We make service equipment for hotels, care homes and offices, and sell it through dealers who also repair it. They ask for an indoor robot that takes goods to a room in closed, locked compartments and returns by itself.

1. We expect to sell 500 a year. It is a middle-priced product that stands in lobbies, so cost and looks both count.
2. It carries 30 kg as two loads of 15 kg, each up to 320 mm wide, 360 mm deep and 260 mm high. It must also take four small deliveries, each opened only for its own recipient.
3. Compartments open and shut themselves within 3 s and press a trapped hand with at most 15 N. Without power, staff open them with a key.
4. A spilled litre stays inside on a level floor, and the mess can be taken out and washed.
5. Closed, it is at most 500 mm wide, 580 mm deep and 1,200 mm high. Empty, it weighs at most 70 kg.
6. It drives at 1.2 m/s, climbs 5 degree ramps loaded, and holds there without power. It creeps across 30 mm lift gaps and 5 mm steps.
7. Loaded, it stands on a 10 degree tilt in any direction. Its top bears a level push of 140 N, forward or backward.
8. It notices people, table tops and stairs. From full speed on a level floor it stops within 0.7 m, reaction included.
9. A standing person can reach an emergency stop. Switched off, the robot can be pushed by hand.
10. It runs 9 hours on a charge at a mean 50 W, from a 25.6 V battery to suit our chargers.
11. Our dock touches its rear on the centre line, 92 and 116 mm above the floor, up to 40 mm off to either side. Our hand charger has a two-pole GX16 plug.
12. A dealer changes battery and fuses with hand tools, the robot standing on its wheels.

The designer's answer:

**What the limits mean in newtons**

1. I size for 70 + 30 = 100 kg. A 5 degree ramp then pulls with 100 × 9.81 × sin 5° = 86 N. A 75 mm caster wheel sinks 3 mm into a 30 mm gap, so casters of that size don't drop into it.

**Where the robot's eyes go**

2. The robot is a low base, a cabinet and a head. The lidar looks out of a 20 mm slot between base and cabinet and scans at 176 mm, where feet and table legs are. On top of the head it would scan above 1 m and miss both. The price is that the cabinet stands on four 40 mm posts. The lidar's axis lies 2 mm ahead of the front posts' front edges, so it sees the whole front half circle, but not the rear flanks.
3. Two depth cameras, one above and one below the scan plane, cover the floor ahead and table tops. A floor sensor in each corner looks 650 mm beyond the casters. Two sonars and a docking camera face the rear.

**Keeping the drive wheels on the floor**

4. Six wheels on a rigid frame lose drive in any hollow, because the casters bridge it. Sprung drive wheels press equally hard laden or empty, so the load adds no grip. I put each drive wheel and a front caster on one rocker. The caster touches the floor 53 mm ahead of the rocker's axle and the drive wheel 105 mm behind it, so the drive wheel takes 53/158 = 34 % of what the axle carries. With the motors' own weight, the two wheels bear about 28 % of the laden robot, some 275 N.
5. Both rockers swing on one ground axle of C45, 20 mm thick. At rest each rocker pushes up on it with about 310 N, on average 78 mm outside the chassis wall: 24 N m. At the cross-drilled section (445 mm³) that is 54 MPa, or some 110 at the hole's edge with a notch factor of 2. C45 yields above 300, which leaves room for wheel impacts of 2.7 times the load at rest; fatigue has to be worked out. Polyurethane buffers end the swing at 11 mm down and 13 mm up at the wheel. A hydraulic damper on each rocker slows the nod when the robot brakes.

**Drive and brakes**

6. Gearless 140 mm hub motors give 4 N m each: 2 × 4 / 0.07 = 114 N against 86 N, with 28 N left for rolling resistance. At 980 degrees a second they run at 1.2 m/s. Spring-applied brakes of 6 N m give 171 N, twice the pull of the ramp.

**Doors that press gently**

7. One leaf across the whole front would sweep 325 mm ahead of the robot. Paired leaves sweep 120 mm, and give four separate deliveries on two tiers.
8. Each leaf hangs on two flat steel arms that turn on a 10 mm rod. A worm gearmotor drives the upper arm through 24 and 40 teeth: 0.65 × 40/24 = 1.08 N m, at 43 degrees a second. A slip clutch lets only part of that through: 125 N × (0.35 × 11.2 + 0.1 × 8.5 mm) = 0.6 N m. That is 3 N at the free edge and 11 N beside the hinge, 54 mm from the pivot.
9. A solenoid bolt locks each upper arm. A key lock in the rear panel pulls both bolts of a tier by cable.
10. Each tier has a loose tray that holds 355 × 408 × 11 mm, about 1.6 litres. A partition stands in its gutter, with a washable 10 mm sponge mat on each side. All slide out together; put back without the partition, the tray gives the tier's full width.

**Frame and skin**

11. Steel sheet of 3 mm makes the chassis channel, deck and cabinet floor. Shelf and top plate are 4 mm aluminium, because weight up there costs stability. The door rods also prop the plates.
12. The skin is 3 mm ABS.

**Power and cables**

13. The battery holds 25.6 V × 20 Ah = 512 Wh. It lies in the channel between the wheels and slides out at the rear.
14. The stop button's two contacts each feed one of two relays in series. Pressing it cuts the wheel and door motors and drops the brakes; computer and latches stay live.
15. One cable trunk rises behind the back plate through 36 mm holes that pass its plugs. Split grommets then close them. The wheel cables keep slack for the rockers.

**Making**

- Skin, door leaves and trays: injection moulded, with draft, ribs and screw bosses. Ten moulds are much for 500 robots, but one mould makes all four leaves, 2,000 a year. Formed sheet would need every boss glued in.
- Chassis, plates, brackets and liners: laser cut and bent, so a change needs no tool.
- Round posts, rods, bushes and sleeves: turned. Wheel carriers: milled, for the motor shaft's slot and the reamed bush seat. Dock strips: milled from brass bar.
- Cabinet posts and door carriers: sawn from extrusions.
- Partitions, battery hatch and seam blocks: milled from ABS sheet. Shelf angles: sawn from angle bar.
- Gears: hobbed. Clutch springs: coiled. Pads, mats and gasket: die-cut. Two circuit boards: etched and placed.
- Bought: hub motors, casters, gearmotors, latches, dampers, battery, motor driver, computer, sensors, screen, switches, fuses and door knobs.

**Assembly and service**

1. Chassis with rear casters, battery clamp, power board and axle; then rockers, hub motors and motor driver.
2. Deck, complete with sensors, dampers and posts. From here the robot stands on its wheels.
3. Cabinet floor with sill, lower doors, shelf, upper doors, top plate.
4. Side panels, liners, trays, back plate, cable trunk, head, rear panels.
5. Rear shell, front shell, battery, hatch.

For a fuse, two seam screws free the front shell. For the battery, four hatch screws come out.

**Check against the brief**

- Volume and cost: processes suit 500 a year; not costed. The cost must be worked out, and the looks judged by the buyer on a sample, before moulds are ordered.
- Loads: met for size, 355 × 407 × 286 mm a tier above the mats, with the partition out. Carrying 15 kg a tier is to be tested.
- Four deliveries: met, one bolt for each leaf.
- Door time: met by calculation, 100 / 43 = 2.3 s and 0.1 s for the bolt, against 3 s.
- Trapped hand: missed in part by calculation. A closing leaf presses with up to 11 N, but the rear edge of an opening one can press a 16 mm finger against the side panel with about 18 N. A 25 mm thumb gets 0.6 / 0.0135 = 44 N, because the edge then presses only 13.5 mm off the pivot. A clutch weak enough for that, 0.6 × 15/44 = 0.2 N m, would hardly shut a leaf against its foam seal, which takes 0.15. Soft rubber for the last 20 mm of each leaf's rear edge would spare a thumb, because the hard part then stops 32 mm off the panel. But that part would still press a wrist of 32 to 40 mm with 0.6 / 0.033 = 18 N or more, and anyone could push the rubber in and reach through a 20 mm slot into the locked bay. An edge that allows neither has to be worked out, and then tested, because friction scatters.
- Key without power: met by calculation. The key draws the bolts. The leaves stand 2 mm apart, too close for a finger, so each has a small knob near its free edge. There staff pull it open against the clutch with 0.6 / 0.18 = 3.3 N.
- Spilled litre: met at a standstill on the level; on the move, to be tested under braking, with goods on the mats. Loose, a litre would stand 7 mm deep in the 11 mm tray, and braking above about 0.2 m/s² would throw some over the rim. The two mats of a tier take it up: 2 × 168 × 402 × 10 mm with 85 % pores hold 1.15 litres.
- Size: met, 453 × 528 × 1,067 mm, measured over dust cap, dock strips and stop button. The feet against tipping will bring the depth close to 580 mm.
- Mass: estimated at 55 kg; the sum of the pieces may come nearer 63. To be weighed.
- Speed: met by calculation, 1.2 m/s.
- Ramp: motors and brakes suffice. Grip of 86/275 = 0.31 is needed; to be tested.
- Gaps and steps: to be tested. A square 10 mm step would need a run-up, the price of lightly loaded drive wheels.
- Tilt: to be tested. Forward is weakest, at an estimated 13.5 degrees, or 10.6 with the goods at the very front. Rolling away is closer still: the brakes' 171 N face 100 × 9.81 × sin 10° = 170 N. Stronger ones, and tyres that surely grip at 170/275 = 0.62, have to be worked out.
- Push of 140 N: missed by calculation; the head's joints are to be tested. Each of the four head pillars takes 35 N, or 1.9 N m at its M4 ends. Only a joint still clamped with 1.9 / 0.0045 = 420 N or more can bear that; the 3 mm stud neck alone would not. The ABS under the upper ends creeps, so the preload that stays has to be worked out, and the pillars made thicker if it is too little. A steady forward push of about 54 N already starts to lean the empty robot on its rockers. Leaned 6 degrees, to their buffers, it has its weight only some 110 mm behind the point where the front casters touch the floor: 63 × 9.81 × 0.11 / 1.05 = 65 N then tips it, and 93 × 9.81 × 0.11 / 1.05 = 96 N the loaded one. Backward, with the rear casters swung forward, about 63 × 9.81 × 0.17 / 1.05 = 100 N tips the empty one. Fixed feet, just high enough for ramps and steps, must catch it near both ends of the 580 mm allowed, the rear ones far enough apart to clear the dock, whose width is to be checked, and weight be added low, which also helps the tilt; how much, within 70 kg, has to be worked out.
- Noticing people, table tops and stairs: missed at the rear flanks, elsewhere to be tested. The rear flanks are known only from the map and from what the lidar has passed. Each needs a sonar, because the rear corners swing out in turns. Where the two sit, so that the rear shell still slides off, and how they reach the computer, whose sockets are all taken, has to be worked out.
- Stopping: 1.2² / (2 × 1.71) + 1.2 × 0.15 = 0.60 m, if the tyres grip at 0.62; to be tested. Down a 5 degree ramp the brakes alone need about 1 m, more than the floor sensors see, and near stairs full speed leaves only 650 − 600 = 50 mm. So the controller holds the robot to 0.8 m/s down ramps and near stairs, which are marked in its map. Down a ramp it then stops in 0.8² / (2 × 0.86) + 0.8 × 0.15 = 0.49 m.
- Emergency stop: met, on top at 1,067 mm.
- Pushing by hand: met with the robot switched off, by holding a button that releases the brakes. With a flat battery it must be charged first.
- Nine hours: 512 / 50 = 10.2 h with a new pack; the mean draw is to be tested. Once age leaves less than 450/512 = 88 % of the capacity, it falls short, so a larger pack or a date for its replacement has to be worked out.
- Hand charger: met, with a GX16 socket.
- Dock: to be tested. The strips are 100 mm long, at 92 and 116 mm. Each is screwed on the centre line and 35 mm to either side, and in holes right through it a narrow dock pin could lose contact. So the strips are 8 mm thick and their holes blind, which keeps the face whole.
- Dealer service: met for the battery, whose 168 × 88 mm pass a 174 × 91 mm opening, and by size for the fuses. Five stand in a row on the power board, 32 mm inside the channel's 172 mm wide mouth, with 50 mm free above them once the front shell is off.

The model that follows doesn't yet have safer rear edges on the leaves, the feet and low weight against tipping, the stronger brakes and tyres of sure grip, or the flank sonars. All must be worked out and made before it is released.

design.py (build123d, millimetres) builds the pieces and their assembly, and ends with product, the parts list, where each made piece names the folder of its shop programs. Its other words: bodies: what moves as one, the first standing still; joins: how the copies of a body hold; joints: a tree, each at 0 in the pose drawn; after: joints that move first; holds_by: the pair that keeps a setting, or hand, or load; flexible: thin and springy; stops: copies that meet at the end of a range; couples: gears, screws, belts and cables; followers: pushed along until they touch; rolls: how it runs on the floor; springs: their two ends; cables: drawn only; order: each copy with the way it comes from, and how far; show: about six seconds of the product at work; along: threaded on before the wire is fixed; in_place: wound, tied or threaded where it sits; carries: the load of its use; yearly: how many are made in a year; spec: the ratings, loads, sizes and flows of such a product; drives: what moves each axis; tools: tool points with their payload. Part 1 of 4:

FILE: design.py
"""Closed-compartment delivery robot: a differential base on rockers, a cabinet with four powered doors, and a head with the screen."""

from functools import cache
from math import atan, copysign, cos, degrees, hypot, radians, sin, sqrt, tan

from build123d import *


# ---------------------------------------------------------------- outline
WIDTH, DEPTH, CORNER = 450, 500, 60
WALL = 3  # of all ABS mouldings
DRAFT = 1
BLEND = 5  # of the skin's creases
ROOT_R = 0.8  # of the ribs
CORNER_X = WIDTH / 2 - CORNER
SIDES = (1, -1)

# ---------------------------------------------------------------- base shell
SKIRT_Z, SHOULDER_Z, NECK_INSET, NECK_Z = 29.5, 147, 17, 186
SEAM_Y, SEAM_HALF_WIDTH, SEAM_GAP = -12, 226.5, 0.4
FRONT_REACH, REAR_REACH = DEPTH / 2 + SEAM_Y, DEPTH / 2 - SEAM_Y
EDGE_DRAFT = 0.6  # of ribs, bosses and the halves' upper and lower edges
SLOT_Z, SLOT_END_Y, LIP_NOTCH_X, LIP_NOTCH_D = 166.5, -194, -110, 6
NECK_BAND_Y, NECK_BAND_ZS, NECK_BAND_DEEP = 188, (168, 180), 0.8  # round the rear of the neck
GROOVE_Z, GROOVE_H, GROOVE_DEEP, GROOVE_START_X, GROOVE_END_Y = 97, 13, 2.5, 100, -127
FLANK_LINE_Y, FLANK_LINE_DEEP = -185, 0.25  # a fine upright line behind each front corner, from the groove to the shoulder
OBLONG_X, OBLONG_W, UPPER_OBLONG_Z, LOWER_OBLONG_Z = -13, 60, 119, 92
FIELD_DEEP, SLIT_Z, SLIT_SIZE = 0.5, 103, (44, 1.6)  # a shallow field with a blind slit joins the two oblongs
PORT_X, PORT_Z, PORT_W, PORT_H, PORT_DEEP, PORT_PLATE_T = 39.5, 112.5, 37, 28, 4, 1
FRONT_POCKETS = [(OBLONG_X, UPPER_OBLONG_Z, OBLONG_W - 6, 12, 4, -1.5, 1.5), (OBLONG_X, LOWER_OBLONG_Z, OBLONG_W + 2, 15, 7, 0, 3), (PORT_X, PORT_Z, PORT_W + 1, PORT_H + 1, 4.5, 0, PORT_DEEP)]
SOCKET_X, SOCKET_HOLE, CAP_DROP = 41, 16.2, 31  # GX16 socket
SEAM_SCREW_Y, SEAM_SCREW_Z = -19, 38
SHELL_BOSS_X, SHELL_BOSS_Y, SHELL_BOSS_DROP = 112, 234, 18  # each lies so far under a wing of the chassis
SHELL_BOSS_D, SHELL_PIN_D, SHELL_PIN_L = 10.4, 6, 12  # the front half slides onto two pins, the rear one is screwed on from behind
SONAR_WINDOW = (44, 10)  # the front sonar's white face lies flush in the floor of the lower oblong
CONTACT_ZS, CONTACT_L, CONTACT_W, CONTACT_T, CONTACT_SCREW_X = (92, 116), 100, 14, 8, 35  # dock strips
FITTING_Z, SWITCH_X, DOCK_CAMERA_X, SONAR_X, SWITCH_HOLE, SONAR_HOLE = 122, -118, 118, 148, 20.2, 18.2  # they hang from the deck
FITTING_Y, FITTING_WINDOW, FITTING_BRACKET_W, FITTING_FOOT_Y, FITTING_FOOT_PITCH = 246, 25, 58, 229, 42  # and stand free in windows of the rear half
FLOOR_WINDOW, FLOOR_WINDOW_AT = (26, 12), (140, 172)  # for the rear cliff sensors, in the neck
OPENING_W, OPENING_TOP = 174, 127  # for the battery, in the rear half
HATCH_W, HATCH_ZS, HATCH_T, HATCH_SCREW_X, HATCH_SCREW_ZS = 208, (34, 138), 4, 96, (48, 118)

# ---------------------------------------------------------------- chassis and deck
PLATE_T = 3
CHASSIS_Z, CHASSIS_W, CHASSIS_YS, CHASSIS_R = 33, 412, (-243, 232), 50
TUNNEL_X, WING_YS = 86, (-162, 80)  # inner half width of the channel, and the inner ends of the front and rear wings
CASTER_H, DECK_Z, DECK_INSET = 97, 143, 11
WING_ZS = (DECK_Z - PLATE_T, CASTER_H)  # the front wings lie under the deck, the rear ones on the casters
CHASSIS_TOP, WING_TOP, DECK_TOP = CHASSIS_Z + PLATE_T, CASTER_H + PLATE_T, DECK_Z + PLATE_T
ARCH_X = 158
SPACER_D, SPACER_DRILL = 16, 23  # the holes from both ends meet
TRUNK_AT, TRUNK_HOLE, TRUNK_BORE, TRUNK_D = (50, 213), 36, 22, 20  # the plugs pass the bare holes; split grommets then close them
# The lidar scans at z = 176. It stands ahead of the posts, and the cameras above and below its plane, so it sees 181 degrees.
LIDAR_Y, LIDAR_D, LIDAR_BASE_H, TURRET_D, LIDAR_H, LIDAR_PITCH = -208, 54, 10, 40, 39, 32
SLOT_POST_D, SLOT_POST_X, SLOT_POST_YS = 40, 172, (-186, 203)
SLOT_LINER_Y, SLOT_LINER_W, SLOT_LINER_SCREW_XS, SLOT_LEAD_Z, SLOT_LEAD_HOLE, THIN_T = -120, 396, (-170, 0, 170), 166, 25, 1.5
CAMERA_X, CAMERA_SIZE, CAMERA_PITCH, CAMERA_FOOT_YS = 60, (44, 17, 11), 30, (-165, -226)
# y, z and tilt of the lenses: the right one, up in the sill, sees the floor from 120 to 900 ahead of the shell; the left one, behind the lip, a table top from 490
CAMERA_LENSES = ((-216, 189, -32), (-212, 162.5, 30))
CAMERA_WELL_Y, CAMERA_WELL = -204, (52, 44)
CLIFF_X, CLIFF_Y, CLIFF_Z, CLIFF_TILT, CLIFF_TOE = 134, 202, 179, -16, 11
CLIFF_SIZE, CLIFF_PITCH, CLIFF_FOOT_Y = (24, 9, 10), 16, 29
DECK_LEAD_AT, DECK_LEAD_HOLE = (-73, -183), 16
BUMP_Z, BUMP_SIZE = 70, (300, 12, 1)
BATTERY_W, BATTERY_L, BATTERY_H, PAD_W, PAD_H, PAD_T, PAD_SQUEEZED = 168, 250, 88, 76, 40, 6, 4
CLAMP_Z, CLAMP_W, CLAMP_LEG_X, CLAMP_SCREW_X, CLAMP_SCREW_Y = CHASSIS_TOP + BATTERY_H + 1, 156, 92, 106, 115
CLAMP_Y = -60.5  # the inner face of the battery clamp's front wall
BATTERY_Y = CLAMP_Y + PAD_SQUEEZED + BATTERY_L / 2
DRIVER_Y, DRIVER_SIZE, DRIVER_PITCH = -79, (140, 30, 86), (124, 18)
POWER_BOARD_Y, POWER_BOARD_SIZE, POWER_BOARD_PITCH = -168, (160, 102), (148, 90)
BOARD_T, BOARD_LIFT = 1.6, 12
SHELL_PLUG_AT, HEADER_SIZE, PLUG_H = (-58, -40), (18, 9.6, 12.8), 24  # the front shell's one plug, on the power board
BRACKET_W, BRACKET_SCREW_Y = 20, 218

# ---------------------------------------------------------------- wheels and rockers
# The rockers' axle lies 95 ahead of the body's centre of mass. The rear casters stay down to 2.9 m/s2 empty and 2.4 with the upper bay full, which is more than the tyres can brake.
WHEEL_D, TYRE_W, TRACK, RIM_D = 140, 45, 370, 112
AXLE_Z, AXLE_D, AXLE_FLATS = WHEEL_D / 2, 17, 14
CASTER_X, CASTER_Y, CASTER_D, CASTER_W, CASTER_TRAIL, CASTER_PITCH, CASTER_PLATE_T = 155, 180, 75, 24, 22, 43, 2.5
ROCKER_X, ROCKER_Y, ROCKER_Z, ROCKER_T, ROCKER_RANGE = 115.5, -105, 80, 6, (-6, 7)  # wheel down 11, to wheel up 13
ROCKER_SCREW_X, ROCKER_SCREW_YS = 14, (-123, -72)
CARRIER_W, CARRIER_YS, CARRIER_R, CLAMP_GAP = 48, (-130, 34), 6, 0.5
CARRIER_Z = AXLE_Z - AXLE_FLATS / 2 + CLAMP_GAP
CARRIER_H = CASTER_H - CARRIER_Z
CAP_W, CAP_T, CAP_SCREW_Y, CAP_THREAD, CAP_DRILL = 32, 10, 17, 17, 22
GUIDE_BORE, GUIDE_SEAT, GUIDE_SCREW_X = 20, 24, 50
GUIDE_WASHER_BORE, GUIDE_WASHER_D, GUIDE_WASHER_T = 6.4, 30, 2  # DIN 522
GUIDE_D, GUIDE_END = GUIDE_BORE - 0.08, ROCKER_X + CARRIER_W / 2 + 2.5
GUIDE_BUSH = (GUIDE_BORE, GUIDE_SEAT + 0.04, 14, 28, 2.3)  # bore, shank, length, flange, its thickness
STAY_D, STAY_L = 10, ROCKER_Z - GUIDE_BORE / 2 - CHASSIS_TOP
BUFFER_XS, BUFFER_Z, BUFFER_D, BUFFER_T, BUFFER_TIP, BUFFER_STUD = (152, ROCKER_X), 109, 16, 8, 14, 10
STOP_POST_L = DECK_Z - BUFFER_Z - BUFFER_T
DAMPER_Y, DAMPER_Z, DAMPER_D, DAMPER_L, DAMPER_STROKE, DAMPER_NUT_T = -150, 116, 12, 52, 12, 6  # at half its stroke on a level floor

# ---------------------------------------------------------------- cabinet
SILL_Z, SILL_LOW_Z, FLOOR_TOP, TIER = 187, 209, 225, 338
SILL_STEP_Z, SILL_STEP = 213, 0.6
COLLAR_SIZE, COLLAR_H = (46, 28), 8  # round the trunk's hole in the sill
SHELF_T = 4
SHELF_Z, TOP_PLATE_Z = FLOOR_TOP + TIER - SHELF_T, FLOOR_TOP + 2 * TIER - SHELF_T
CABINET_TOP = TOP_PLATE_Z + SHELF_T
PLATE_HALF_W, PLATE_INSET = 217, 3.5
PANEL_Y, PANEL_GAP = 196.5, 0.5
HAND_GROOVE_ZS, HAND_GROOVE_END_Y, HAND_GROOVE_DEEP = (539, 551, 574), 174, 4
STRIP_H, STRIP_FLANGE = 6, 20
POST, POST_X, POST_YS = 20, 197, (-45, 180)
POST_L, POST_VOID, POST_VOID_AT = TOP_PLATE_Z - FLOOR_TOP, 4.5, 6
PANEL_SCREW_HEIGHTS, ACCESS_HOLE = (85, 235), 9  # above each tier's floor, and the liner's holes for the driver
SILL_SCREW_Y = 100
SILL_SLOT_L = 4.4  # the screws' slots point at the middle, so the sill stays centred however much it shrinks
SILL_POST_HOLE = SLOT_POST_D + 2
SILL_SEAT_Z = FLOOR_TOP - PLATE_T - WALL
ANGLE_LEG, ANGLE_T, ANGLE_HOLE = 25, 4, 15
BAY_HALF_W, BAY_H, BAY_FRONT_Y, LINER_T = 182, 313, -192.5, 1.5
BACK_Y = POST_YS[1] + POST / 2 + LINER_T
BACK_SCREW_Z, WELL_PITCH = 169.5, 230  # above each tier's floor
PAN_W, PAN_YS, PAN_Z, PAN_RIM, PAN_T, PAN_R, PAN_DRAFT = 362, (-224, 190.5), 14.5, 28, 2.5, 12, 5  # the tray of a tier, over the doors' lower arms
GUTTER_YS, PAN_BAR_Y, PAN_STOP = (-208, 180), -216.5, (45, -221.5)  # its gutter, its front rib, and the screw head that this is lifted over
PAN_RIBS = ((35, PAN_BAR_Y), (95, PAN_BAR_Y), (160, -130))  # x and front end
PARTITION_T, PARTITION_FRONT_Y, PARTITION_TAB, TAB_PLAY, PAN_LIFT = 6, -243, 26, 0.6, 3.5
PARTITION_TAB_Y, PARTITION_TAB_Z = -208, 160
MAT_AT, MAT_SIZE = (90, -17), (168, 402, 10)  # a sponge on each side of the partition
LEAD_AT, LEAD_HOLE = (199, 25), 22  # way of the door leads
RELEASE_X, RELEASE_HOLE, LOCK_Z, LOCK_D, LOCK_L = 67, 9, 140, 19, 30  # way of the latches' release cables; the key lock, above the middle of each rear panel

# ---------------------------------------------------------------- doors
DOOR_H, DOOR_GAP, DOOR_CENTRE_GAP, DOOR_END_Y, DOOR_RIM = 329, 1.5, 2, -200, 8
GRIP_X, GRIP_D, GRIP_H, GRIP_THREAD = 16, 14, 12, 7  # the knob near a leaf's free edge
DOOR_Z = FLOOR_TOP + DOOR_GAP + DOOR_H / 2
DOOR_SWING = 100
PIVOT_X, PIVOT_Y, ROD_D, ROD_STUD = 196, -152, 10, 12
ARM_T, ARM_SPAN, ARM_HOLE = 4, 316, 14
WEB_XS, WEB_Y, WEB_DEEP, WEB_WALL, WEB_NODE, WEB_THREAD = (25, 145), -238, 10, 2, 8, 11  # the box section behind a leaf
WEB_L, WEB_BACK = ARM_SPAN - 2 * ARM_T, WEB_Y + WEB_DEEP
SEAL_SIZE, SEAL_T, SEAL_SQUEEZED, SEAL_X = (30, 8), 4, 3, 42  # open-cell foam of 4 kPa
ARM_EYE, ARM_FRONT, ARM_BACK, ELBOW, STOP_ROD_R = 30, 2, 14, 54, 35  # from the pivot
LEAF_SCREW_XS, LEAF_SCREW_ZS, LEAF_ACCESS = (42, 128), (-142, 0, 142), 8
MODULE, WHEEL_TEETH, PINION_TEETH, BACKLASH, GEAR_W, GEAR_LEAD_IN = 1, 40, 24, 0.12, 6, 0.8
MOTOR_ANGLE = 82
GEAR_CENTRES = MODULE * (WHEEL_TEETH + PINION_TEETH) / 2
MOTOR_X, MOTOR_Y = PIVOT_X + GEAR_CENTRES * cos(radians(MOTOR_ANGLE)), PIVOT_Y + GEAR_CENTRES * sin(radians(MOTOR_ANGLE))
MOTOR_HOLES = [(x, y) for x in (-9, 9) for y in (-9, 24)]  # 370-size worm gearmotor, 18 x 33
MOTOR_SHAFT_D, MOTOR_SHAFT_FLAT, MOTOR_SHAFT_L = 6, 2.5, 20
ARM_DROP = SHELF_Z - DOOR_Z - ARM_SPAN / 2
SPRING_WIRE, SPRING_D, SPRING_COILS, SPRING_FREE, SPRING_FITTED = 2, 19.5, 3, 28.3, 16  # 125 N at 10 N/mm: 0.5 of error in the stack is 4 % of the torque
LINING_D, LINING_BORE, LINING_T = 29, 14.2, 1
SUPPORT_D, SUPPORT_T = 20, 1.5  # DIN 988 support washer
CLIP_T, CLIP_GROOVE_D, CLIP_GROOVE_W = 1, 13.4, 1.1  # DIN 471 for a shaft of 14
SPRING_DROP = LINING_T + ARM_T + SPRING_FITTED
CLIP_SEAT = GEAR_W + SPRING_DROP + SUPPORT_T + CLIP_T
CLUTCH_SLEEVE = (ROD_D + 0.2, ARM_HOLE - 0.05, CLIP_SEAT + 2.5, 20, 2.2)  # its flange stops a lifted door after 0.8; the sensors lie 1.5 over the arm
PINION_HUB_D, PINION_HUB_L, PINION_W = 15, 6.5, GEAR_W + 1
HINGE_BUSH = (ROD_D + 0.2, ARM_HOLE + 0.08, ARM_T + 2, 20, DOOR_Z - ARM_SPAN / 2 - FLOOR_TOP)
TOOTH_X, LATCH_X, LATCH_Y, LATCH_PITCH, LATCH_STROKE = 122, 98, -155.5, 26, 7
SENSOR_PLACES = ((150, -133, 90), (186, -190, 180))  # x, y and heading of the lead: arm shut, arm open
LEAD_CLIP_AT = (134, -162)

# ---------------------------------------------------------------- head
HEAD_Z, HEAD_TOP, LIP_Z, SLOPE, CREST_R, BEVEL = 902, 1051, 968.5, 22, 160, 6
TRAY_Y, TRAY_W, TRAY_L, TRAY_R, TRAY_DEEP, TRAY_DRAFT = 144, 370, 164, 36, 25, 12
SCREEN_Y, PICTURE = -156.5, (217, 135.6)  # the active area of a 10.1 inch panel, 1280 x 800
WINDOW_W, WINDOW_L = (size + 2 for size in PICTURE)
GRILLE_X, GRILLE_V, GRILLE_D, GRILLE_PITCH, GRILLE_HOLE = 161, -32, 76, 7, 1.5
STOP_Y, STOP_HOLE = 42, 22.3  # IEC 60947-5-1 mounting hole
STOP_COLLAR_H, STOP_CAP_H = 3, 13
FREEWHEEL_X, FREEWHEEL_Z, FREEWHEEL_HOLE = 110, 985, 16.2  # the button that frees the brakes, in the rear wall
PILLAR_Z, PILLARS = 1012, [(s * x, y) for x, y in ((160, -100), (155, 150)) for s in SIDES]
SCREEN_SIZE, GLASS_SIZE, SCREEN_PITCH, SPEAKER_PITCH = (240, 160, 10.5), (236, 156, 2), (150, 75), 30
BEZEL_T, GASKET_T, GASKET_SQUEEZED = 2.4, 2, 1.4  # the glass lies behind a thinned rim of the window
GLASS_BACK = BEZEL_T + GASKET_SQUEEZED + GLASS_SIZE[2]
SCREEN_BACK = GLASS_BACK + SCREEN_SIZE[2]
HOLDER_VS, HOLDER_W, HOLDER_SCREW_X, HOLDER_SCREW_YS = (-82, 83), 250, 100, (-236, -63)
COMPUTER_AT, COMPUTER_SIZE, COMPUTER_PITCH, COMPUTER_EAR_T = (-70, 115), (130, 110, 40), (142, 75), 2
DOOR_BOARD_AT, DOOR_BOARD_SIZE, DOOR_BOARD_PITCH = (0, -15), (170, 100), (160, 90)
SLOPE_PLANE = Plane((0, SCREEN_Y, LIP_Z + (SCREEN_Y + DEPTH / 2) * tan(radians(SLOPE))), (1, 0, 0), (0, -sin(radians(SLOPE)), cos(radians(SLOPE))))
FREEWHEEL_PLANE = Plane((FREEWHEEL_X, DEPTH / 2 - (FREEWHEEL_Z - HEAD_Z) * tan(radians(DRAFT)), FREEWHEEL_Z), (1, 0, 0), (0, cos(radians(DRAFT)), sin(radians(DRAFT))))

# ---------------------------------------------------------------- holes for fasteners
CLEAR = {3: 3.4, 4: 4.5, 5: 5.5, 6: 6.6}  # ISO 273 medium
PITCH = {3: 0.5, 4: 0.7, 5: 0.8, 6: 1}
PILOT_35, PILOT_29, CLINCH_M5_HOLE, STANDOFF_HOLE, INSERT_HOLE, SEAM_INSERT_HOLE, CSK_M3 = 2.8, 2.4, 6.4, 4.2, 5, 4, 6.72
END_THREAD, END_DRILL = 16, 21  # depths of the M6 holes in spacers, posts and rods
POST_THREAD, POST_DRILL = 12, 16  # of the M4 holes in the cabinet posts
RELIEF, STUD_HOLE, STUD_LEAD_IN = 2, 6.1, 7.2
HINGE_ROD = (ROD_D, TIER - SHELF_T, 6, ROD_STUD, END_THREAD, END_DRILL)  # diameter, length, thread, stud, and the depths of thread and drill
HEAD_PILLAR = (10, PILLAR_Z - CABINET_TOP, 4, 8, 18, 22)
ROD_SOCKET, PILLAR_SOCKET = (3, 3.5, 3.1, 5), (5, 5, 5.2, 7)  # hexagon across flats and its depth, pilot and its depth

# ---------------------------------------------------------------- bought units
BEARING_D, BEARING_W, BEARING_ZS = 35, 10, (-20.5, 9)  # 6003-2RS
AXLE_END, FLATS_L, BRAKE_D, BRAKE_ZS, BRAKE_HUB = ROCKER_X - CAP_W / 2 - 2 - TRACK / 2, 44, 84, (-42, -23.5), (28, -32)
RACE_D, RACE_Z = 36, CASTER_H - 6.5
SOCKET_DEEP = 4
PANEL_NUT_T, STOP_BODY_L, PANEL_BODY_L, FRONT_SONAR_SIZE = 3.5, 45, 18, (54, 16, 12)
CAP_RING_T = 1
MOTOR_CAN_D, MOTOR_CAN_END = 24.4, 62
LATCH_SIZE, BOLT_D, BOLT_DROP, BOLT_TIP = (40, 20, 18), 6, ARM_DROP + ARM_T / 2, TOOTH_X + 5 - LATCH_X
SENSOR_SIZE, SENSOR_HEAD = (22, 8, 8.5), 7
TERMINAL_T, TERMINAL_BARREL_X, TERMINAL_H = 0.8, 6.5, 9

# ---------------------------------------------------------------- patterns of holes and places
BOTTOM, TOP = (Align.CENTER, Align.CENTER, Align.MIN), (Align.CENTER, Align.CENTER, Align.MAX)
UP, DOWN, RIGHT, LEFT, BACK, FRONT = (0, 0, 1), (0, 0, -1), (1, 0, 0), (-1, 0, 0), (0, 1, 0), (0, -1, 0)


def both(*spots):
    """Each spot, and its twin on the left side."""
    return [(s * x, *rest) for x, *rest in spots for s in SIDES]


def corners(x, y, about=(0, 0)):
    return [(about[0] + a * x, about[1] + b * y) for b in (-1, 1) for a in SIDES]


def polar(r, angle, about=(0, 0)):
    return about[0] + r * cos(radians(angle)), about[1] + r * sin(radians(angle))


def at(point, way=UP):
    """The place of a screw or boss whose own z points that way."""
    return Location(Plane(point, z_dir=way))


def buffer_y(top, angle):
    """Where a buffer hangs whose edge meets a rocker's upper face at that angle."""
    reach = (BUFFER_Z - ROCKER_Z - (top - ROCKER_Z) / cos(radians(angle))) / tan(radians(angle))
    return ROCKER_Y + reach - copysign(BUFFER_TIP / 2, angle)


def sensor_back(y, z, tilt, deep):
    """The back of a sensor whose lens lies there and looks ahead, so many degrees upward."""
    return Plane((0, y, z), RIGHT, (0, -cos(radians(tilt)), sin(radians(tilt)))).offset(-deep)


SPACERS = both((195, 105), (195, 170), (110, 185))
WING_SCREWS = both((106, -174), (197, -174))
STOP_POSTS = both(*[(x, buffer_y(top, angle)) for x, top, angle in zip(BUFFER_XS, (CASTER_H + ROCKER_T, CASTER_H), ROCKER_RANGE)])
DAMPERS, STAYS = both((ROCKER_X, DAMPER_Y)), both((GUIDE_SCREW_X, ROCKER_Y))
CASTERS = corners(CASTER_X, CASTER_Y)
CASTER_HOLES = [corners(CASTER_PITCH / 2, CASTER_PITCH / 2, c) for c in CASTERS]
REAR_CASTER_HOLES = CASTER_HOLES[2] + CASTER_HOLES[3]
ROCKER_SCREWS = both(*[(ROCKER_SCREW_X, y) for y in ROCKER_SCREW_YS])  # about the middle of a carrier
CLAMP_HOLES = both((CLAMP_SCREW_X, CLAMP_SCREW_Y))
HATCH_HOLES = both(*[(HATCH_SCREW_X, z) for z in HATCH_SCREW_ZS])
BRACKET_HOLES = corners(SHELL_BOSS_X, BRACKET_SCREW_Y)
CLIFF_BACK = sensor_back(0, CLIFF_Z, CLIFF_TILT, CLIFF_SIZE[2])
CLIFF_PLACES = [Location((x, y, 0), (0, 0, copysign(CLIFF_TOE if y < 0 else 180 - CLIFF_TOE, x))) for x, y in corners(CLIFF_X, CLIFF_Y)]
CLIFF_DECK_HOLES = [tuple((place * Pos(s * CLIFF_PITCH / 2, CLIFF_FOOT_Y)).position)[:2] for place in CLIFF_PLACES for s in SIDES]
FITTING_MIDDLE = (SONAR_X + DOCK_CAMERA_X) / 2
FITTING_DECK_HOLES = [(s * FITTING_MIDDLE + x, FITTING_FOOT_Y) for s in SIDES for x in (FITTING_FOOT_PITCH / 2, -FITTING_FOOT_PITCH / 2)]
DRIVER_HOLES = corners(DRIVER_PITCH[0] / 2, DRIVER_PITCH[1] / 2, (0, DRIVER_Y))
POWER_BOARD_HOLES = corners(POWER_BOARD_PITCH[0] / 2, POWER_BOARD_PITCH[1] / 2, (0, POWER_BOARD_Y))
SLOT_POSTS = both(*[(SLOT_POST_X, y) for y in SLOT_POST_YS])
LIDAR_HOLES = corners(LIDAR_PITCH / 2, LIDAR_PITCH / 2, (0, LIDAR_Y))
SLOT_LINER_HOLES = [(x, SLOT_LINER_Y + 13) for x in SLOT_LINER_SCREW_XS]
CAMERA_BACKS = [sensor_back(*lens, CAMERA_SIZE[2]) for lens in CAMERA_LENSES]
CAMERA_DECK_HOLES = [(s * CAMERA_X + end * CAMERA_PITCH / 2, y) for s, y in zip(SIDES, CAMERA_FOOT_YS) for end in SIDES]
FOOT_HOLES = SLOT_LINER_HOLES + CAMERA_DECK_HOLES + CLIFF_DECK_HOLES
POSTS = both(*[(POST_X, y) for y in POST_YS])
PIVOTS = both((PIVOT_X, PIVOT_Y))
STOP_RODS = both(polar(ARM_FRONT + ROD_D / 2, DOOR_SWING - 90, polar(STOP_ROD_R, 180 + DOOR_SWING, PIVOTS[0])))
WEB_PORTS = [(x + s * WEB_NODE / 2, WEB_Y + WEB_DEEP / 2) for x, s in zip(WEB_XS, SIDES)]
WEB_VOID = ((WEB_XS[1] - WEB_XS[0] - WEB_WALL) / 2 - WEB_NODE, WEB_DEEP - 2 * WEB_WALL)
WEB_VOIDS = [((sum(WEB_XS) + s * (WEB_VOID[0] + WEB_WALL)) / 2, WEB_Y + WEB_DEEP / 2) for s in SIDES]
LEAF_SCREWS = [(x, WEB_Y, z) for x in LEAF_SCREW_XS for z in LEAF_SCREW_ZS]
PAN_STOPS = both(PAN_STOP)
SILL_SCREWS = corners(POST_X, SILL_SCREW_Y)
STRIP_SCREWS = both((60, -236), (170, -235))
SHELF_SCREWS = both((POST_X, POST_YS[0] + POST / 2 + ANGLE_HOLE), (POST_X, POST_YS[1] - POST / 2 - ANGLE_HOLE))
MOTOR_SCREWS = both(*[(MOTOR_X + x, MOTOR_Y + y) for x, y in MOTOR_HOLES])
LATCH_SCREWS = both(*[(LATCH_X + s * LATCH_PITCH / 2, LATCH_Y) for s in SIDES])
SENSOR_SCREWS = both(*[(x, y) for x, y, _ in SENSOR_PLACES])
SUNK_SCREWS = LATCH_SCREWS + SENSOR_SCREWS + STRIP_SCREWS
COMPUTER_HOLES = corners(COMPUTER_PITCH[0] / 2, COMPUTER_PITCH[1] / 2, COMPUTER_AT)
DOOR_BOARD_HOLES = corners(DOOR_BOARD_PITCH[0] / 2, DOOR_BOARD_PITCH[1] / 2, DOOR_BOARD_AT)
TIERS = (0, TIER)
PANEL_SCREW_ZS = [FLOOR_TOP + t + z for t in TIERS for z in PANEL_SCREW_HEIGHTS]
BACK_SCREW_ZS = [FLOOR_TOP + t + BACK_SCREW_Z for t in TIERS]
WELL_ZS = [z - s * WELL_PITCH / 2 for z in BACK_SCREW_ZS for s in SIDES]
RELEASE_HOLES = both(*[(RELEASE_X, SHELF_Z + t - BOLT_DROP) for t in TIERS])
HOLDER_ZS = [SLOPE_PLANE.from_local_coords((0, v, -SCREEN_BACK)).Z for v in HOLDER_VS]
HOLDER_SCREWS = both(*[(HOLDER_SCREW_X, y, z) for y, z in zip(HOLDER_SCREW_YS, HOLDER_ZS)])
POST_SIDE_HOLES = [((0, POST / 2, z - FLOOR_TOP), FRONT) for z in BACK_SCREW_ZS + WELL_ZS] + [((0, -POST / 2, SHELF_Z - ANGLE_HOLE - FLOOR_TOP), BACK)]
SCREEN_HOLES = corners(SCREEN_PITCH[0] / 2, SCREEN_PITCH[1] / 2)
SPEAKER_HOLES = both(*[(GRILLE_X + s * SPEAKER_PITCH / 2, GRILLE_V) for s in SIDES])
DRIVER_FEET, COMPUTER_FEET, LIDAR_FEET = (corners(x / 2, y / 2) for x, y in (DRIVER_PITCH, COMPUTER_PITCH, (LIDAR_PITCH, LIDAR_PITCH)))
CAMERA_FEET, CLIFF_FEET, SPEAKER_FEET, LATCH_FEET = (both((pitch / 2, 0)) for pitch in (CAMERA_PITCH, CLIFF_PITCH, SPEAKER_PITCH, LATCH_PITCH))


# ================================================================ shared features
def outline(z, inset=0):
    """The robot's plan at a height."""
    with BuildSketch(Plane.XY.offset(z)) as plan:
        RectangleRounded(WIDTH - 2 * inset, DEPTH - 2 * inset, CORNER - inset)
    return plan.sketch


@cache
def column(z0, z1, inset=0):
    with BuildPart() as body:
        extrude(outline(z0, inset), z1 - z0)
    return body.part


def block(x0, x1, y0, y1, z0, z1):
    return Solid.make_box(x1 - x0, y1 - y0, z1 - z0, Plane((x0, y0, z0)))


def boss(point, way, d, length):
    """A drafted boss, d across at its free end, which is the point; it runs that way to its root."""
    return Solid.make_cone(d / 2, d / 2 + length * tan(radians(EDGE_DRAFT)), length, Plane(point, z_dir=way))


def pin(point, way, d, length):
    return Solid.make_cylinder(d / 2, length, Plane(point, z_dir=way))


def cored(point, way, d, depth):
    """The hole that a tapered core pin leaves, d across at half its depth."""
    taper = depth / 2 * tan(radians(EDGE_DRAFT))
    return Solid.make_cone(d / 2 + taper, d / 2 - taper, depth, Plane(point, z_dir=way))


def rib(plane, length, thick, height):
    """A drafted rib with a rounded root that stands on a wall's inner face, along the plane's x."""
    with BuildPart() as body:
        with BuildSketch(plane):
            Rectangle(length, thick)
        extrude(amount=height, taper=EDGE_DRAFT)
        with BuildSketch(plane):
            Rectangle(length + 2 * ROOT_R + 0.2, thick + 2 * ROOT_R + 0.2)
        extrude(amount=-1)
        fillet(next(f for f in body.faces() if f.inner_wires()).inner_wires()[0].edges(), ROOT_R)
    return body.part


def mitre(turn):
    """How far a wall's inner corner lies from its outer one where it turns by that angle."""
    return WALL * tan(radians(turn / 2))


# ================================================================ head
@cache
def head_body(wall=0):
    """The head as one solid, or with a wall the room inside it."""
    lip = LIP_Z - wall / cos(radians(SLOPE))
    top, reach = HEAD_TOP - wall, DEPTH / 2 + 10
    crest_y = (top - lip) / tan(radians(SLOPE)) - DEPTH / 2
    with BuildPart() as body:
        extrude(outline(HEAD_Z, wall), HEAD_TOP - HEAD_Z + 10, taper=DRAFT)
        with BuildSketch(Plane.YZ) as side:
            Polygon((-reach, HEAD_Z - 10), (reach, HEAD_Z - 10), (reach, top), (crest_y, top), (-reach, lip - 10 * tan(radians(SLOPE))), align=None)
            fillet(side.vertices().sort_by_distance((crest_y, top))[0], CREST_R - wall)
        extrude(amount=WIDTH, both=True, mode=Mode.INTERSECT)
        roof = [f for f in body.faces() if f.normal_at().Z > 0.5]
        rim = [e for f in roof for e in f.edges() if sum(e in g.edges() for g in roof) == 1]
        chamfer(rim, BEVEL - wall * 0.6)
        bevel = body.faces(Select.LAST).filter_by(lambda f: 0.2 < f.normal_at().Z < 0.9)
        fillet([e for f in bevel for e in f.edges() if sum(e in g.edges() for g in bevel) == 1], BLEND - wall)
        with BuildSketch(Plane((0, TRAY_Y, top - TRAY_DEEP))):
            RectangleRounded(TRAY_W - 10 + 1.6 * wall, TRAY_L - 10 + 1.6 * wall, TRAY_R - 5 + 0.8 * wall)
        extrude(amount=TRAY_DEEP + 5, taper=-TRAY_DRAFT, mode=Mode.SUBTRACT)
        tray = [e for e in body.edges(Select.LAST) if e.bounding_box().size.Z < 0.01]
        fillet([e for e in tray if e.center().Z < top - 1], 3 + wall)
        if not wall:
            fillet(body.faces().filter_by(Plane.XY).sort_by(Axis.Z)[-1].inner_wires()[0].edges(), 3)
    return body.part


def grille_holes():
    """A round patch of speaker holes on each side of the screen."""
    count = int(GRILLE_D / GRILLE_PITCH)
    grid = [((i + j % 2 / 2) * GRILLE_PITCH, j * GRILLE_PITCH * sin(radians(60))) for i in range(-count, count) for j in range(-count, count)]
    return [SLOPE_PLANE.from_local_coords((s * GRILLE_X + u, GRILLE_V + v, 0)) for s in SIDES for u, v in grid if hypot(u, v) <= GRILLE_D / 2]


def screen_rebate():
    """It thins the window's rim from inside, and takes the gasket."""
    with BuildPart() as rebate:
        with BuildSketch(SLOPE_PLANE.offset(-BEZEL_T)):
            RectangleRounded(GLASS_SIZE[0] + 1, GLASS_SIZE[1] + 1, 3)
        extrude(amount=BEZEL_T - WALL - 0.5, taper=-65)
    return rebate.part


@cache
def head_moulding():
    with BuildPart() as bosses:
        add([boss((x, y, PILLAR_Z), UP, 10, 25) for x, y in PILLARS])
        add([boss(p, UP, 7, 30) for p in HOLDER_SCREWS])
        add([pin((x, y, PILLAR_Z), UP, INSERT_HOLE, 8.5) for x, y in PILLARS], mode=Mode.SUBTRACT)
        add([cored((x, y, PILLAR_Z), UP, 4.7, depth) for (x, y), depth in zip(PILLARS, (13, 13, 10.5, 10.5))], mode=Mode.SUBTRACT)
        add([cored(p, UP, PILOT_29, depth) for p, depth in zip(HOLDER_SCREWS, (9.5, 9.5, 16.5, 16.5))], mode=Mode.SUBTRACT)
    with BuildPart() as head:
        add(head_body())
        add(head_body(WALL).cut(bosses.part), mode=Mode.SUBTRACT)
        add(screen_rebate(), mode=Mode.SUBTRACT)
        lean = BEZEL_T * sin(radians(SLOPE))
        with BuildSketch(Plane((0, SCREEN_Y + lean / 2, HEAD_Z))):
            RectangleRounded(WINDOW_W, WINDOW_L * cos(radians(SLOPE)) + lean, 2)
        extrude(amount=HEAD_TOP - HEAD_Z, mode=Mode.SUBTRACT)
        add([pin(p + (0, 0, 1), DOWN, GRILLE_HOLE, 6) for p in grille_holes()], mode=Mode.SUBTRACT)
    return head.part


def make_head_shell():
    with BuildPart() as head:
        add(head_moulding())
        with Locations((0, STOP_Y, HEAD_TOP)):
            Hole(STOP_HOLE / 2, WALL + 1)
        with Locations(FREEWHEEL_PLANE):
            Hole(FREEWHEEL_HOLE / 2, WALL + 1)
    return head.part


# ================================================================ cabinet skin
def make_door_leaf():
    """The right leaf, about its mid height; turned over, it is the left one."""
    top, inner_y, edge_rib = DOOR_H / 2, WALL - DEPTH / 2, PARTITION_T / 2 + 4
    with BuildPart() as rims:
        add(column(-top, top, 1))
        add(column(-top, top, DOOR_RIM), mode=Mode.SUBTRACT)
        with BuildSketch(Plane.YZ):
            for z in (top - 4, top / 3, -top / 3, 4 - top):
                Polygon((inner_y - 3, z - 0.92), (-208, z - 0.5), (-208, z + 0.5), (inner_y - 3, z + 0.92), align=None)
        extrude(amount=WIDTH, mode=Mode.INTERSECT)
        split(bisect_by=Plane.YZ.offset(edge_rib))
    with BuildPart() as leaf:
        add(column(-top, top))
        add(column(-top, top, WALL), mode=Mode.SUBTRACT)
        add(block(DOOR_CENTRE_GAP / 2, WIDTH, -DEPTH, DOOR_END_Y, -top, top), mode=Mode.INTERSECT)
        add(rims.part)
        add(rib(Plane((edge_rib, inner_y, 0), UP, BACK), DOOR_H - 2.4, 1.8, DOOR_RIM - WALL + 0.5))
        add([boss(p, FRONT, 7, WEB_Y - inner_y + 1) for p in LEAF_SCREWS])
        add([cored(p, FRONT, PILOT_35, WEB_Y - inner_y) for p in LEAF_SCREWS], mode=Mode.SUBTRACT)
        add(pin((GRIP_X, inner_y, 0), FRONT, CLEAR[4], WALL), mode=Mode.SUBTRACT)
    return leaf.part


def hand_groove(wall=0):
    """The recess along the right side, with its long lower flank; with a wall, the bulge behind it."""
    low, mid, high = HAND_GROOVE_ZS
    x = WIDTH / 2 - wall
    sections = []
    for depth, z0, z1, end, r in ((HAND_GROOVE_DEEP, mid, high - 1.5, HAND_GROOVE_END_Y - 10, 5), (-1, low - 3, high + 0.4, HAND_GROOVE_END_Y + 2.5, 19)):
        with BuildSketch(Plane.YZ.offset(x - depth)) as section:
            z0, z1, end = z0 - wall / 4, z1 + wall * 0.7, end + wall / 3
            Polygon((-PANEL_Y - 10, z0), (end, z0), (end, z1), (-PANEL_Y - 10, z1), align=None)
            fillet(section.vertices().sort_by_distance((end, z0))[0], r)
        sections.append(section.sketch)
    with BuildPart() as groove:
        loft(sections, ruled=True)
        if not wall:  # a fine line runs along the foot of its floor
            floor = x - HAND_GROOVE_DEEP
            with BuildSketch(Plane.XZ.offset(16 - HAND_GROOVE_END_Y)):
                Polygon((floor - 0.7, mid), (floor + 1.2, mid - 1.4), (floor + 1.2, mid + 1.4), align=None)
            extrude(amount=2 * PANEL_Y)
        add(block(0, WIDTH, -PANEL_Y, PANEL_Y, 0, HEAD_Z), mode=Mode.INTERSECT)
    return groove.part


@cache
def make_side_panel():
    z0, z1, inner_x = SILL_LOW_Z + PANEL_GAP, HEAD_Z - PANEL_GAP, WIDTH / 2 - WALL
    screws = [(POST_X + POST / 2, y, z) for y in POST_YS for z in PANEL_SCREW_ZS]
    with BuildPart() as panel:
        add(column(z0, z1))
        add(column(z0, z1, WALL), mode=Mode.SUBTRACT)
        add(block(0, WIDTH, -PANEL_Y, PANEL_Y, z0, z1), mode=Mode.INTERSECT)
        add(hand_groove(WALL))
        # a jamb closes the side cavity of each tier, between the door's arms
        for t in TIERS:
            add(rib(Plane((inner_x, 2.2 - PANEL_Y, DOOR_Z + t - 4), UP, LEFT), ARM_SPAN - 18, 2, inner_x - BAY_HALF_W))
        for y in (POST_YS[0], sum(POST_YS) / 2, POST_YS[1]):
            add(rib(Plane((inner_x, y, (FLOOR_TOP + TOP_PLATE_Z) / 2), UP, LEFT), TOP_PLATE_Z - FLOOR_TOP - 10, 1.8, 4.5))
        add([boss(p, RIGHT, 7, inner_x + 1 - p[0]) for p in screws])
        add([cored(p, RIGHT, PILOT_35, inner_x - p[0]) for p in screws], mode=Mode.SUBTRACT)
        add(hand_groove(), mode=Mode.SUBTRACT)
        # two fine lines run on from the groove to the rear edge
        with BuildSketch(Plane.XZ.offset(-HAND_GROOVE_END_Y + 8)):
            for z in HAND_GROOVE_ZS[1:]:
                Polygon((WIDTH / 2 - 0.9, z), (WIDTH / 2 + 1, z - 1.2), (WIDTH / 2 + 1, z + 1.2), align=None)
        extrude(amount=-40, mode=Mode.SUBTRACT)
    return panel.part


def make_left_side_panel():
    return mirror(make_side_panel(), Plane.YZ)


def screw_wells():
    """The hollows in which the rear panel's screws sit."""
    y = BACK_Y + LINER_T + WALL
    return [boss((x, y, s * WELL_PITCH / 2), BACK, 9, DEPTH / 2 - y) for x in (POST_X, -POST_X) for s in SIDES]


def make_rear_panel():
    top, seat = TIER / 2 - PANEL_GAP, BACK_Y + LINER_T
    screws = [(x, seat, s * WELL_PITCH / 2) for x in (POST_X, -POST_X) for s in SIDES]
    with BuildPart() as wells:
        add([Solid.make_cone(6.5, 7.3, DEPTH / 2 - seat, Plane(p, z_dir=BACK)) for p in screws])
        add(column(-top, top, 1), mode=Mode.INTERSECT)
    with BuildPart() as panel:
        add(column(-top, top))
        add(column(-top, top, WALL), mode=Mode.SUBTRACT)
        add(block(-WIDTH, WIDTH, PANEL_Y + 1, DEPTH, -top, top), mode=Mode.INTERSECT)
        add(wells.part)
        for z in (top - 6, 0, 6 - top):
            add(rib(Plane((0, DEPTH / 2 - WALL, z), RIGHT, FRONT), 2 * CORNER_X - 4, 1.8, 8))
        add(screw_wells() + [pin(p, BACK, CLEAR[4], WALL) for p in screws] + [pin((0, DEPTH / 2, LOCK_Z), FRONT, LOCK_D + 0.2, WALL)], mode=Mode.SUBTRACT)
    return panel.part


def make_trim_strip():
    """The white strip over a pair of doors; z = 0 is the underside of its plate."""
    flange = STRIP_H - SHELF_T
    with BuildPart() as rim:
        extrude(outline(0), SHELF_T, taper=DRAFT)
        extrude(outline(0, WALL), SHELF_T, taper=-DRAFT, mode=Mode.SUBTRACT)
    with BuildPart() as strip:
        add(column(-flange, 0))
        add(column(-flange, 0, STRIP_FLANGE + 1), mode=Mode.SUBTRACT)
        add(rim.part)
        with BuildSketch(Plane.YZ):
            Polygon((-DEPTH, -5), (-PANEL_Y - 1.1, -5), (-PANEL_Y - 1, 0), (-PANEL_Y - 1.1, 5), (-DEPTH, 5), align=None)
        extrude(amount=WIDTH, both=True, mode=Mode.INTERSECT)
        add([boss((x, y, -7.5), UP, 6.5, 6) for x, y in STRIP_SCREWS])
        add([pin((x, y, 0), DOWN, PILOT_29, 7.5) for x, y in STRIP_SCREWS], mode=Mode.SUBTRACT)
    return strip.part


@cache
def sill_body(wall=0):
    """The tray under the cabinet as one solid, or with a wall the room inside it. A fine step runs round its outside."""
    knee = SILL_Z + NECK_INSET + (mitre(45) if wall else 0)
    lean = lambda z: (FLOOR_TOP - z) * tan(radians(DRAFT))
    inset = (wall or SILL_STEP) + lean(knee)
    with BuildPart() as body:
        extrude(outline(knee, inset), FLOOR_TOP - knee, taper=-DRAFT)
        extrude(outline(knee, inset), knee - SILL_Z - wall, dir=DOWN, taper=45)
        fillet(body.edges().filter_by_position(Axis.Z, knee - 0.1, knee + 0.1), BLEND - wall)
        if wall:
            fillet(body.edges().group_by(Axis.Z)[0], BLEND - wall)
        else:
            extrude(outline(SILL_STEP_Z, lean(SILL_STEP_Z)), FLOOR_TOP - SILL_STEP_Z, taper=-DRAFT)
    return body.part


def sill_notch():
    """The room of the two side panels."""
    with BuildPart() as notch:
        with BuildSketch(Plane((0, 0, SILL_LOW_Z), BACK, RIGHT)):
            Polygon((-PANEL_Y - 0.4, 0), (PANEL_Y + 0.4, 0), (PANEL_Y + 1.4, 20), (-PANEL_Y - 1.4, 20), align=None)
        extrude(amount=WIDTH, both=True)
    return notch.part

def sill_wells():
    """The hollows in which the sill's screws sit."""
    return [boss((x, y, SILL_SEAT_Z), DOWN, 9, SILL_SEAT_Z - SILL_Z) for x, y in SILL_SCREWS]


def make_sill():
    top = SILL_SEAT_Z + WALL
    with BuildPart() as sill:
        add(sill_body())
        add([sill_body(WALL), sill_notch()], mode=Mode.SUBTRACT)
        add([boss((x, y, top), DOWN, 13.5, top - SILL_Z - 1) for x, y in SILL_SCREWS])
        for y in (-SILL_SCREW_Y, 0, SILL_SCREW_Y):
            add(rib(Plane((0, y, SILL_Z + WALL)), 2 * POST_X, 1.8, 9))
        add(sill_wells(), mode=Mode.SUBTRACT)
        with BuildSketch(Plane.XY.offset(SILL_SEAT_Z)):
            with Locations(*[Location((x, y, 0), (0, 0, degrees(atan(y / x)))) for x, y in SILL_SCREWS]):
                SlotOverall(SILL_SLOT_L, CLEAR[3])
        extrude(amount=WALL, mode=Mode.SUBTRACT)
        add(punched(SILL_Z, SILL_Z + WALL, (SILL_POST_HOLE, SLOT_POSTS)), mode=Mode.SUBTRACT)
        # collars round the openings for the trunk and the downward camera keep drips out of the base
        for spot, (w, l), r in ((TRUNK_AT, COLLAR_SIZE, 13), ((CAMERA_X, CAMERA_WELL_Y), CAMERA_WELL, 4)):
            with BuildSketch(Plane((*spot, SILL_Z + WALL))) as collar:
                RectangleRounded(w + 4, l + 4, r + 2)
            with BuildSketch(Plane((*spot, SILL_Z + WALL))) as opening:
                RectangleRounded(w, l, r)
            extrude(collar.sketch, COLLAR_H, taper=DRAFT)
            extrude(opening.sketch, COLLAR_H, taper=-DRAFT, mode=Mode.SUBTRACT)
            extrude(opening.sketch, -WALL, mode=Mode.SUBTRACT)
    return sill.part


# ================================================================ base shell: each half is drawn from the seam toward -y
def skirt_x(y, inset=0):
    """Half the width of a base half at its own y."""
    return SEAM_HALF_WIDTH - inset + y * tan(radians(DRAFT))


def skirt_plan(reach, z, inset):
    end, past = inset - reach, 60 - inset
    with BuildSketch(Plane.XY.offset(z)) as plan:
        Polygon((-skirt_x(end, inset), end), (skirt_x(end, inset), end), (skirt_x(past, inset), past), (-skirt_x(past, inset), past), align=None)
        fillet(plan.vertices().group_by(Axis.Y)[0], CORNER - inset)
    return plan.sketch


@cache
def skirt_body(reach, wall=0):
    knee = SHOULDER_Z - (mitre(45) if wall else 0)
    with BuildPart() as body:
        extrude(skirt_plan(reach, 20, wall), knee - 20)
        extrude(skirt_plan(reach, knee, wall), NECK_INSET, taper=45)
        extrude(skirt_plan(reach, knee + NECK_INSET, wall + NECK_INSET), 30)
        fillet(body.edges().filter_by_position(Axis.Z, knee - 0.1, knee + 0.1).filter_by(lambda e: e.center().Y < 50), BLEND - wall)
    return body.part


def skirt_bounds(reach, slot):
    """What a half keeps between its drafted edges; the front one is cut down for the lidar."""
    rise, end, slot_y = tan(radians(EDGE_DRAFT)), -reach - 5, SLOT_END_Y - SEAM_Y
    top = [(slot_y, NECK_Z + slot_y * rise), (slot_y - 12, SLOT_Z), (end, SLOT_Z + (end - slot_y) * rise)] if slot else [(end, NECK_Z + end * rise)]
    with BuildPart() as bounds:
        with BuildSketch(Plane.YZ) as side:
            Polygon((end, SKIRT_Z - end * rise), (-SEAM_GAP / 2, SKIRT_Z), (-SEAM_GAP / 2, NECK_Z), *top, align=None)
            if slot:
                fillet(side.vertices().sort_by_distance(top[1])[0], 22)
        extrude(amount=WIDTH, both=True)
    return bounds.part


def skirt_groove(reach, end_y, wall=0):
    """The groove round both corners of a half, or with a wall the bulge behind it."""
    half, deep = GROOVE_H / 2 + wall * 0.4, GROOVE_DEEP + wall
    flat = half - GROOVE_DEEP
    with BuildPart() as ends:
        with BuildSketch(Plane.XZ.offset(reach - 30)):
            with Locations(*both((GROOVE_START_X - wall + 100, GROOVE_Z))):
                SlotOverall(200, 2 * half + 3)
        extrude(amount=35)
        with BuildSketch(Plane.YZ.offset(CORNER_X + 10)):
            with Locations((end_y + wall - 150, GROOVE_Z)):
                SlotOverall(300, 2 * half + 3)
        mirror(extrude(amount=CORNER), Plane.YZ)
    with BuildPart() as band:
        extrude(skirt_plan(reach, GROOVE_Z - half - 0.5, wall - 0.5), 2 * half + 1)
        extrude(skirt_plan(reach, GROOVE_Z - flat, deep), 2 * flat, mode=Mode.SUBTRACT)
        extrude(skirt_plan(reach, GROOVE_Z + flat, deep), GROOVE_DEEP + 1, taper=-45, mode=Mode.SUBTRACT)
        extrude(skirt_plan(reach, GROOVE_Z - flat, deep), GROOVE_DEEP + 1, dir=DOWN, taper=-45, mode=Mode.SUBTRACT)
        add(ends.part, mode=Mode.INTERSECT)
    return band.part


def neck_band(wall=0):
    """The shallow band round the back of the neck, or with a wall the bulge behind it."""
    low, high, face = NECK_BAND_ZS[0] - wall * 0.4, NECK_BAND_ZS[1] + wall * 0.4, NECK_INSET + wall
    with BuildPart() as band:
        extrude(skirt_plan(REAR_REACH, low - 1, face - 0.5), high - low + 2)
        extrude(skirt_plan(REAR_REACH, low + 1, face + NECK_BAND_DEEP), high - low - 2, mode=Mode.SUBTRACT)
        extrude(skirt_plan(REAR_REACH, high - 1, face + NECK_BAND_DEEP), 2.5, taper=-45, mode=Mode.SUBTRACT)
        extrude(skirt_plan(REAR_REACH, low + 1, face + NECK_BAND_DEEP), 2.5, dir=DOWN, taper=-45, mode=Mode.SUBTRACT)
        add(block(-WIDTH, WIDTH, -DEPTH, SEAM_Y - NECK_BAND_Y, 0, SILL_Z), mode=Mode.INTERSECT)
    return band.part


def front_pad(x, z, w, h, r, y0, y1, taper=10):
    """A rounded pad or pocket in the base's front, w x h at y0, that narrows toward y1; y counts inward from the face."""
    with BuildPart() as pad:
        with BuildSketch(Plane((x, y0 - FRONT_REACH, z), RIGHT, BACK if y1 > y0 else FRONT)):
            RectangleRounded(w, h, r)
        extrude(amount=abs(y1 - y0), taper=taper)
    return pad.part


@cache
def skirt_room(front):
    """The room inside a half, less the bulges behind its recesses."""
    reach, end_y = (FRONT_REACH, GROOVE_END_Y - SEAM_Y) if front else (REAR_REACH, -1.5)
    with BuildPart() as room:
        add(skirt_body(reach, WALL))
        add(skirt_groove(reach, end_y, WALL), mode=Mode.SUBTRACT)
        if front:
            add([front_pad(x, z, w + 5, h + 5, r + 2.5, WALL - 0.5, deep + WALL) for x, z, w, h, r, _, deep in FRONT_POCKETS], mode=Mode.SUBTRACT)
        else:
            add(neck_band(WALL), mode=Mode.SUBTRACT)
    return room.part


def shell_bosses(front):
    """The free ends of a half's two bosses, which bear on the shell brackets."""
    return both((SHELL_BOSS_X, DEPTH / 2 - SHELL_BOSS_Y - (FRONT_REACH if front else REAR_REACH), WING_ZS[not front] - SHELL_BOSS_DROP))


def fitting_holes():
    """For the main switch, the docking camera, the sonars and the two screws, in the rear half."""
    windows = [pin((x, -REAR_REACH, FITTING_Z), BACK, FITTING_WINDOW, WALL + 0.5) for x in (-SWITCH_X, -DOCK_CAMERA_X, SONAR_X, -SONAR_X)]
    return windows + [cored(p, FRONT, CLEAR[5] + 0.2, DEPTH / 2 - SHELL_BOSS_Y) for p in shell_bosses(False)]


def flank_lines():
    """The fine upright line on each flank of the front half."""
    y = FLANK_LINE_Y - SEAM_Y
    x = skirt_x(y, FLANK_LINE_DEEP)
    with BuildPart() as lines:
        with BuildSketch(Plane.XY.offset(GROOVE_Z)):
            Polygon((x, y), (x + 1, y - 2), (x + 1, y + 1), align=None)
        mirror(extrude(amount=SHOULDER_Z - GROOVE_Z), Plane.YZ)
    return lines.part


@cache
def skirt_half(front):
    reach, end_y = (FRONT_REACH, GROOVE_END_Y - SEAM_Y) if front else (REAR_REACH, -1.5)
    with BuildPart() as half:
        add(skirt_body(reach))
        add(skirt_room(front), mode=Mode.SUBTRACT)
        add(skirt_groove(reach, end_y), mode=Mode.SUBTRACT)
        add(skirt_bounds(reach, front), mode=Mode.INTERSECT)
        add([boss(p, FRONT, SHELL_BOSS_D, DEPTH / 2 - SHELL_BOSS_Y - 1) for p in shell_bosses(front)])
        if front:
            add([cored(p, FRONT, SHELL_PIN_D + 0.4, DEPTH / 2 - SHELL_BOSS_Y - WALL) for p in shell_bosses(front)], mode=Mode.SUBTRACT)
            add([Solid.make_cone(SHELL_PIN_D / 2 + 0.9, SHELL_PIN_D / 2, 0.9, Plane(p, z_dir=FRONT)) for p in shell_bosses(front)], mode=Mode.SUBTRACT)
            add(flank_lines(), mode=Mode.SUBTRACT)
            add(front_pad(OBLONG_X, (UPPER_OBLONG_Z + LOWER_OBLONG_Z) / 2, OBLONG_W - 1, UPPER_OBLONG_Z - LOWER_OBLONG_Z, 1, 0, FIELD_DEEP), mode=Mode.SUBTRACT)
            add(front_pad(OBLONG_X, SLIT_Z, *SLIT_SIZE, 0.5, 0, 2 * FIELD_DEEP), mode=Mode.SUBTRACT)
            add(front_pad(OBLONG_X, UPPER_OBLONG_Z, OBLONG_W + 0.6, 18.6, 6.3, FIELD_DEEP, -1.5, 30))
            add([front_pad(*pocket) for pocket in FRONT_POCKETS], mode=Mode.SUBTRACT)
            add(pin((LIP_NOTCH_X, -reach, SLOT_Z), BACK, LIP_NOTCH_D, 2 * NECK_INSET), mode=Mode.SUBTRACT)
            with BuildSketch(Plane((OBLONG_X, -reach, LOWER_OBLONG_Z), RIGHT, BACK)):
                SlotOverall(*SONAR_WINDOW)
            extrude(amount=2 * WALL, mode=Mode.SUBTRACT)
        else:
            add(neck_band(), mode=Mode.SUBTRACT)
            # the battery's opening and the bosses of its hatch
            add(block(-OPENING_W / 2, OPENING_W / 2, -reach, WALL - reach, 0, OPENING_TOP), mode=Mode.SUBTRACT)
            add([boss((x, 9 - reach, z), FRONT, 10, 7) for x, z in HATCH_HOLES])
            add([pin((x, -reach, z), BACK, INSERT_HOLE, 9) for x, z in HATCH_HOLES], mode=Mode.SUBTRACT)
            add(fitting_holes(), mode=Mode.SUBTRACT)
            add([front_pad(x, z, *FLOOR_WINDOW, 4, NECK_INSET + FRONT_REACH - reach - 0.5, NECK_INSET + FRONT_REACH - reach + 2 * WALL, 3) for x, z in both(FLOOR_WINDOW_AT)], mode=Mode.SUBTRACT)
    return half.part


def seam_screw(s):
    """Where a seam screw lies flush in the front half, and the way its head points."""
    y = SEAM_SCREW_Y - SEAM_Y
    return (s * skirt_x(y), y, SEAM_SCREW_Z), (s * cos(radians(DRAFT)), -sin(radians(DRAFT)), 0)


def make_front_shell():
    with BuildPart() as shell:
        add(skirt_half(True))
        with Locations(at((SOCKET_X, PORT_DEEP - FRONT_REACH, PORT_Z), FRONT)):
            Hole(SOCKET_HOLE / 2, WALL + 1)
        with Locations(*[at(*seam_screw(s)) for s in SIDES]):
            CounterSinkHole(CLEAR[3] / 2, CSK_M3 / 2, WALL + 1, 90)
    return shell.part


def make_rear_shell():
    return skirt_half(False)


# ================================================================ features of sheet and bar
def bent(plane, points, thick):
    """The section of a bent sheet: points along one face, the metal to their left, inner radii of one thickness."""
    face = [Vector(*p) for p in points]
    ways = [(b - a).normalized() for a, b in zip(face, face[1:])]
    lefts = [Vector(-w.Y, w.X) for w in ways]
    mitres = [lefts[0], *[(a + b) / (1 + a.dot(b)) for a, b in zip(lefts, lefts[1:])], lefts[-1]]
    back = [p + m * thick for p, m in zip(face, mitres)]
    with BuildSketch(plane) as section:
        Polygon(*face, *back[::-1], align=None)
        for k in range(1, len(face) - 1):
            inner, outer = (back[k], face[k]) if ways[k - 1].cross(ways[k]).Z > 0 else (face[k], back[k])
            fillet(section.vertices().sort_by_distance(outer)[0], 2 * thick)
            fillet(section.vertices().sort_by_distance(inner)[0], thick)
    return section.sketch


def punched(z0, z1, *groups):
    """Upright holes; each group is a diameter and its places."""
    return [pin((x, y, z0), UP, d, z1 - z0) for d, spots in groups for x, y in spots]


def drilled_hole(point, way, d, depth):
    """A blind hole with the drill's point."""
    return pin(point, way, d, depth).fuse(Solid.make_cone(d / 2, 0, d / 2 / tan(radians(59)), Plane(Vector(point) + Vector(way) * depth, z_dir=way)))
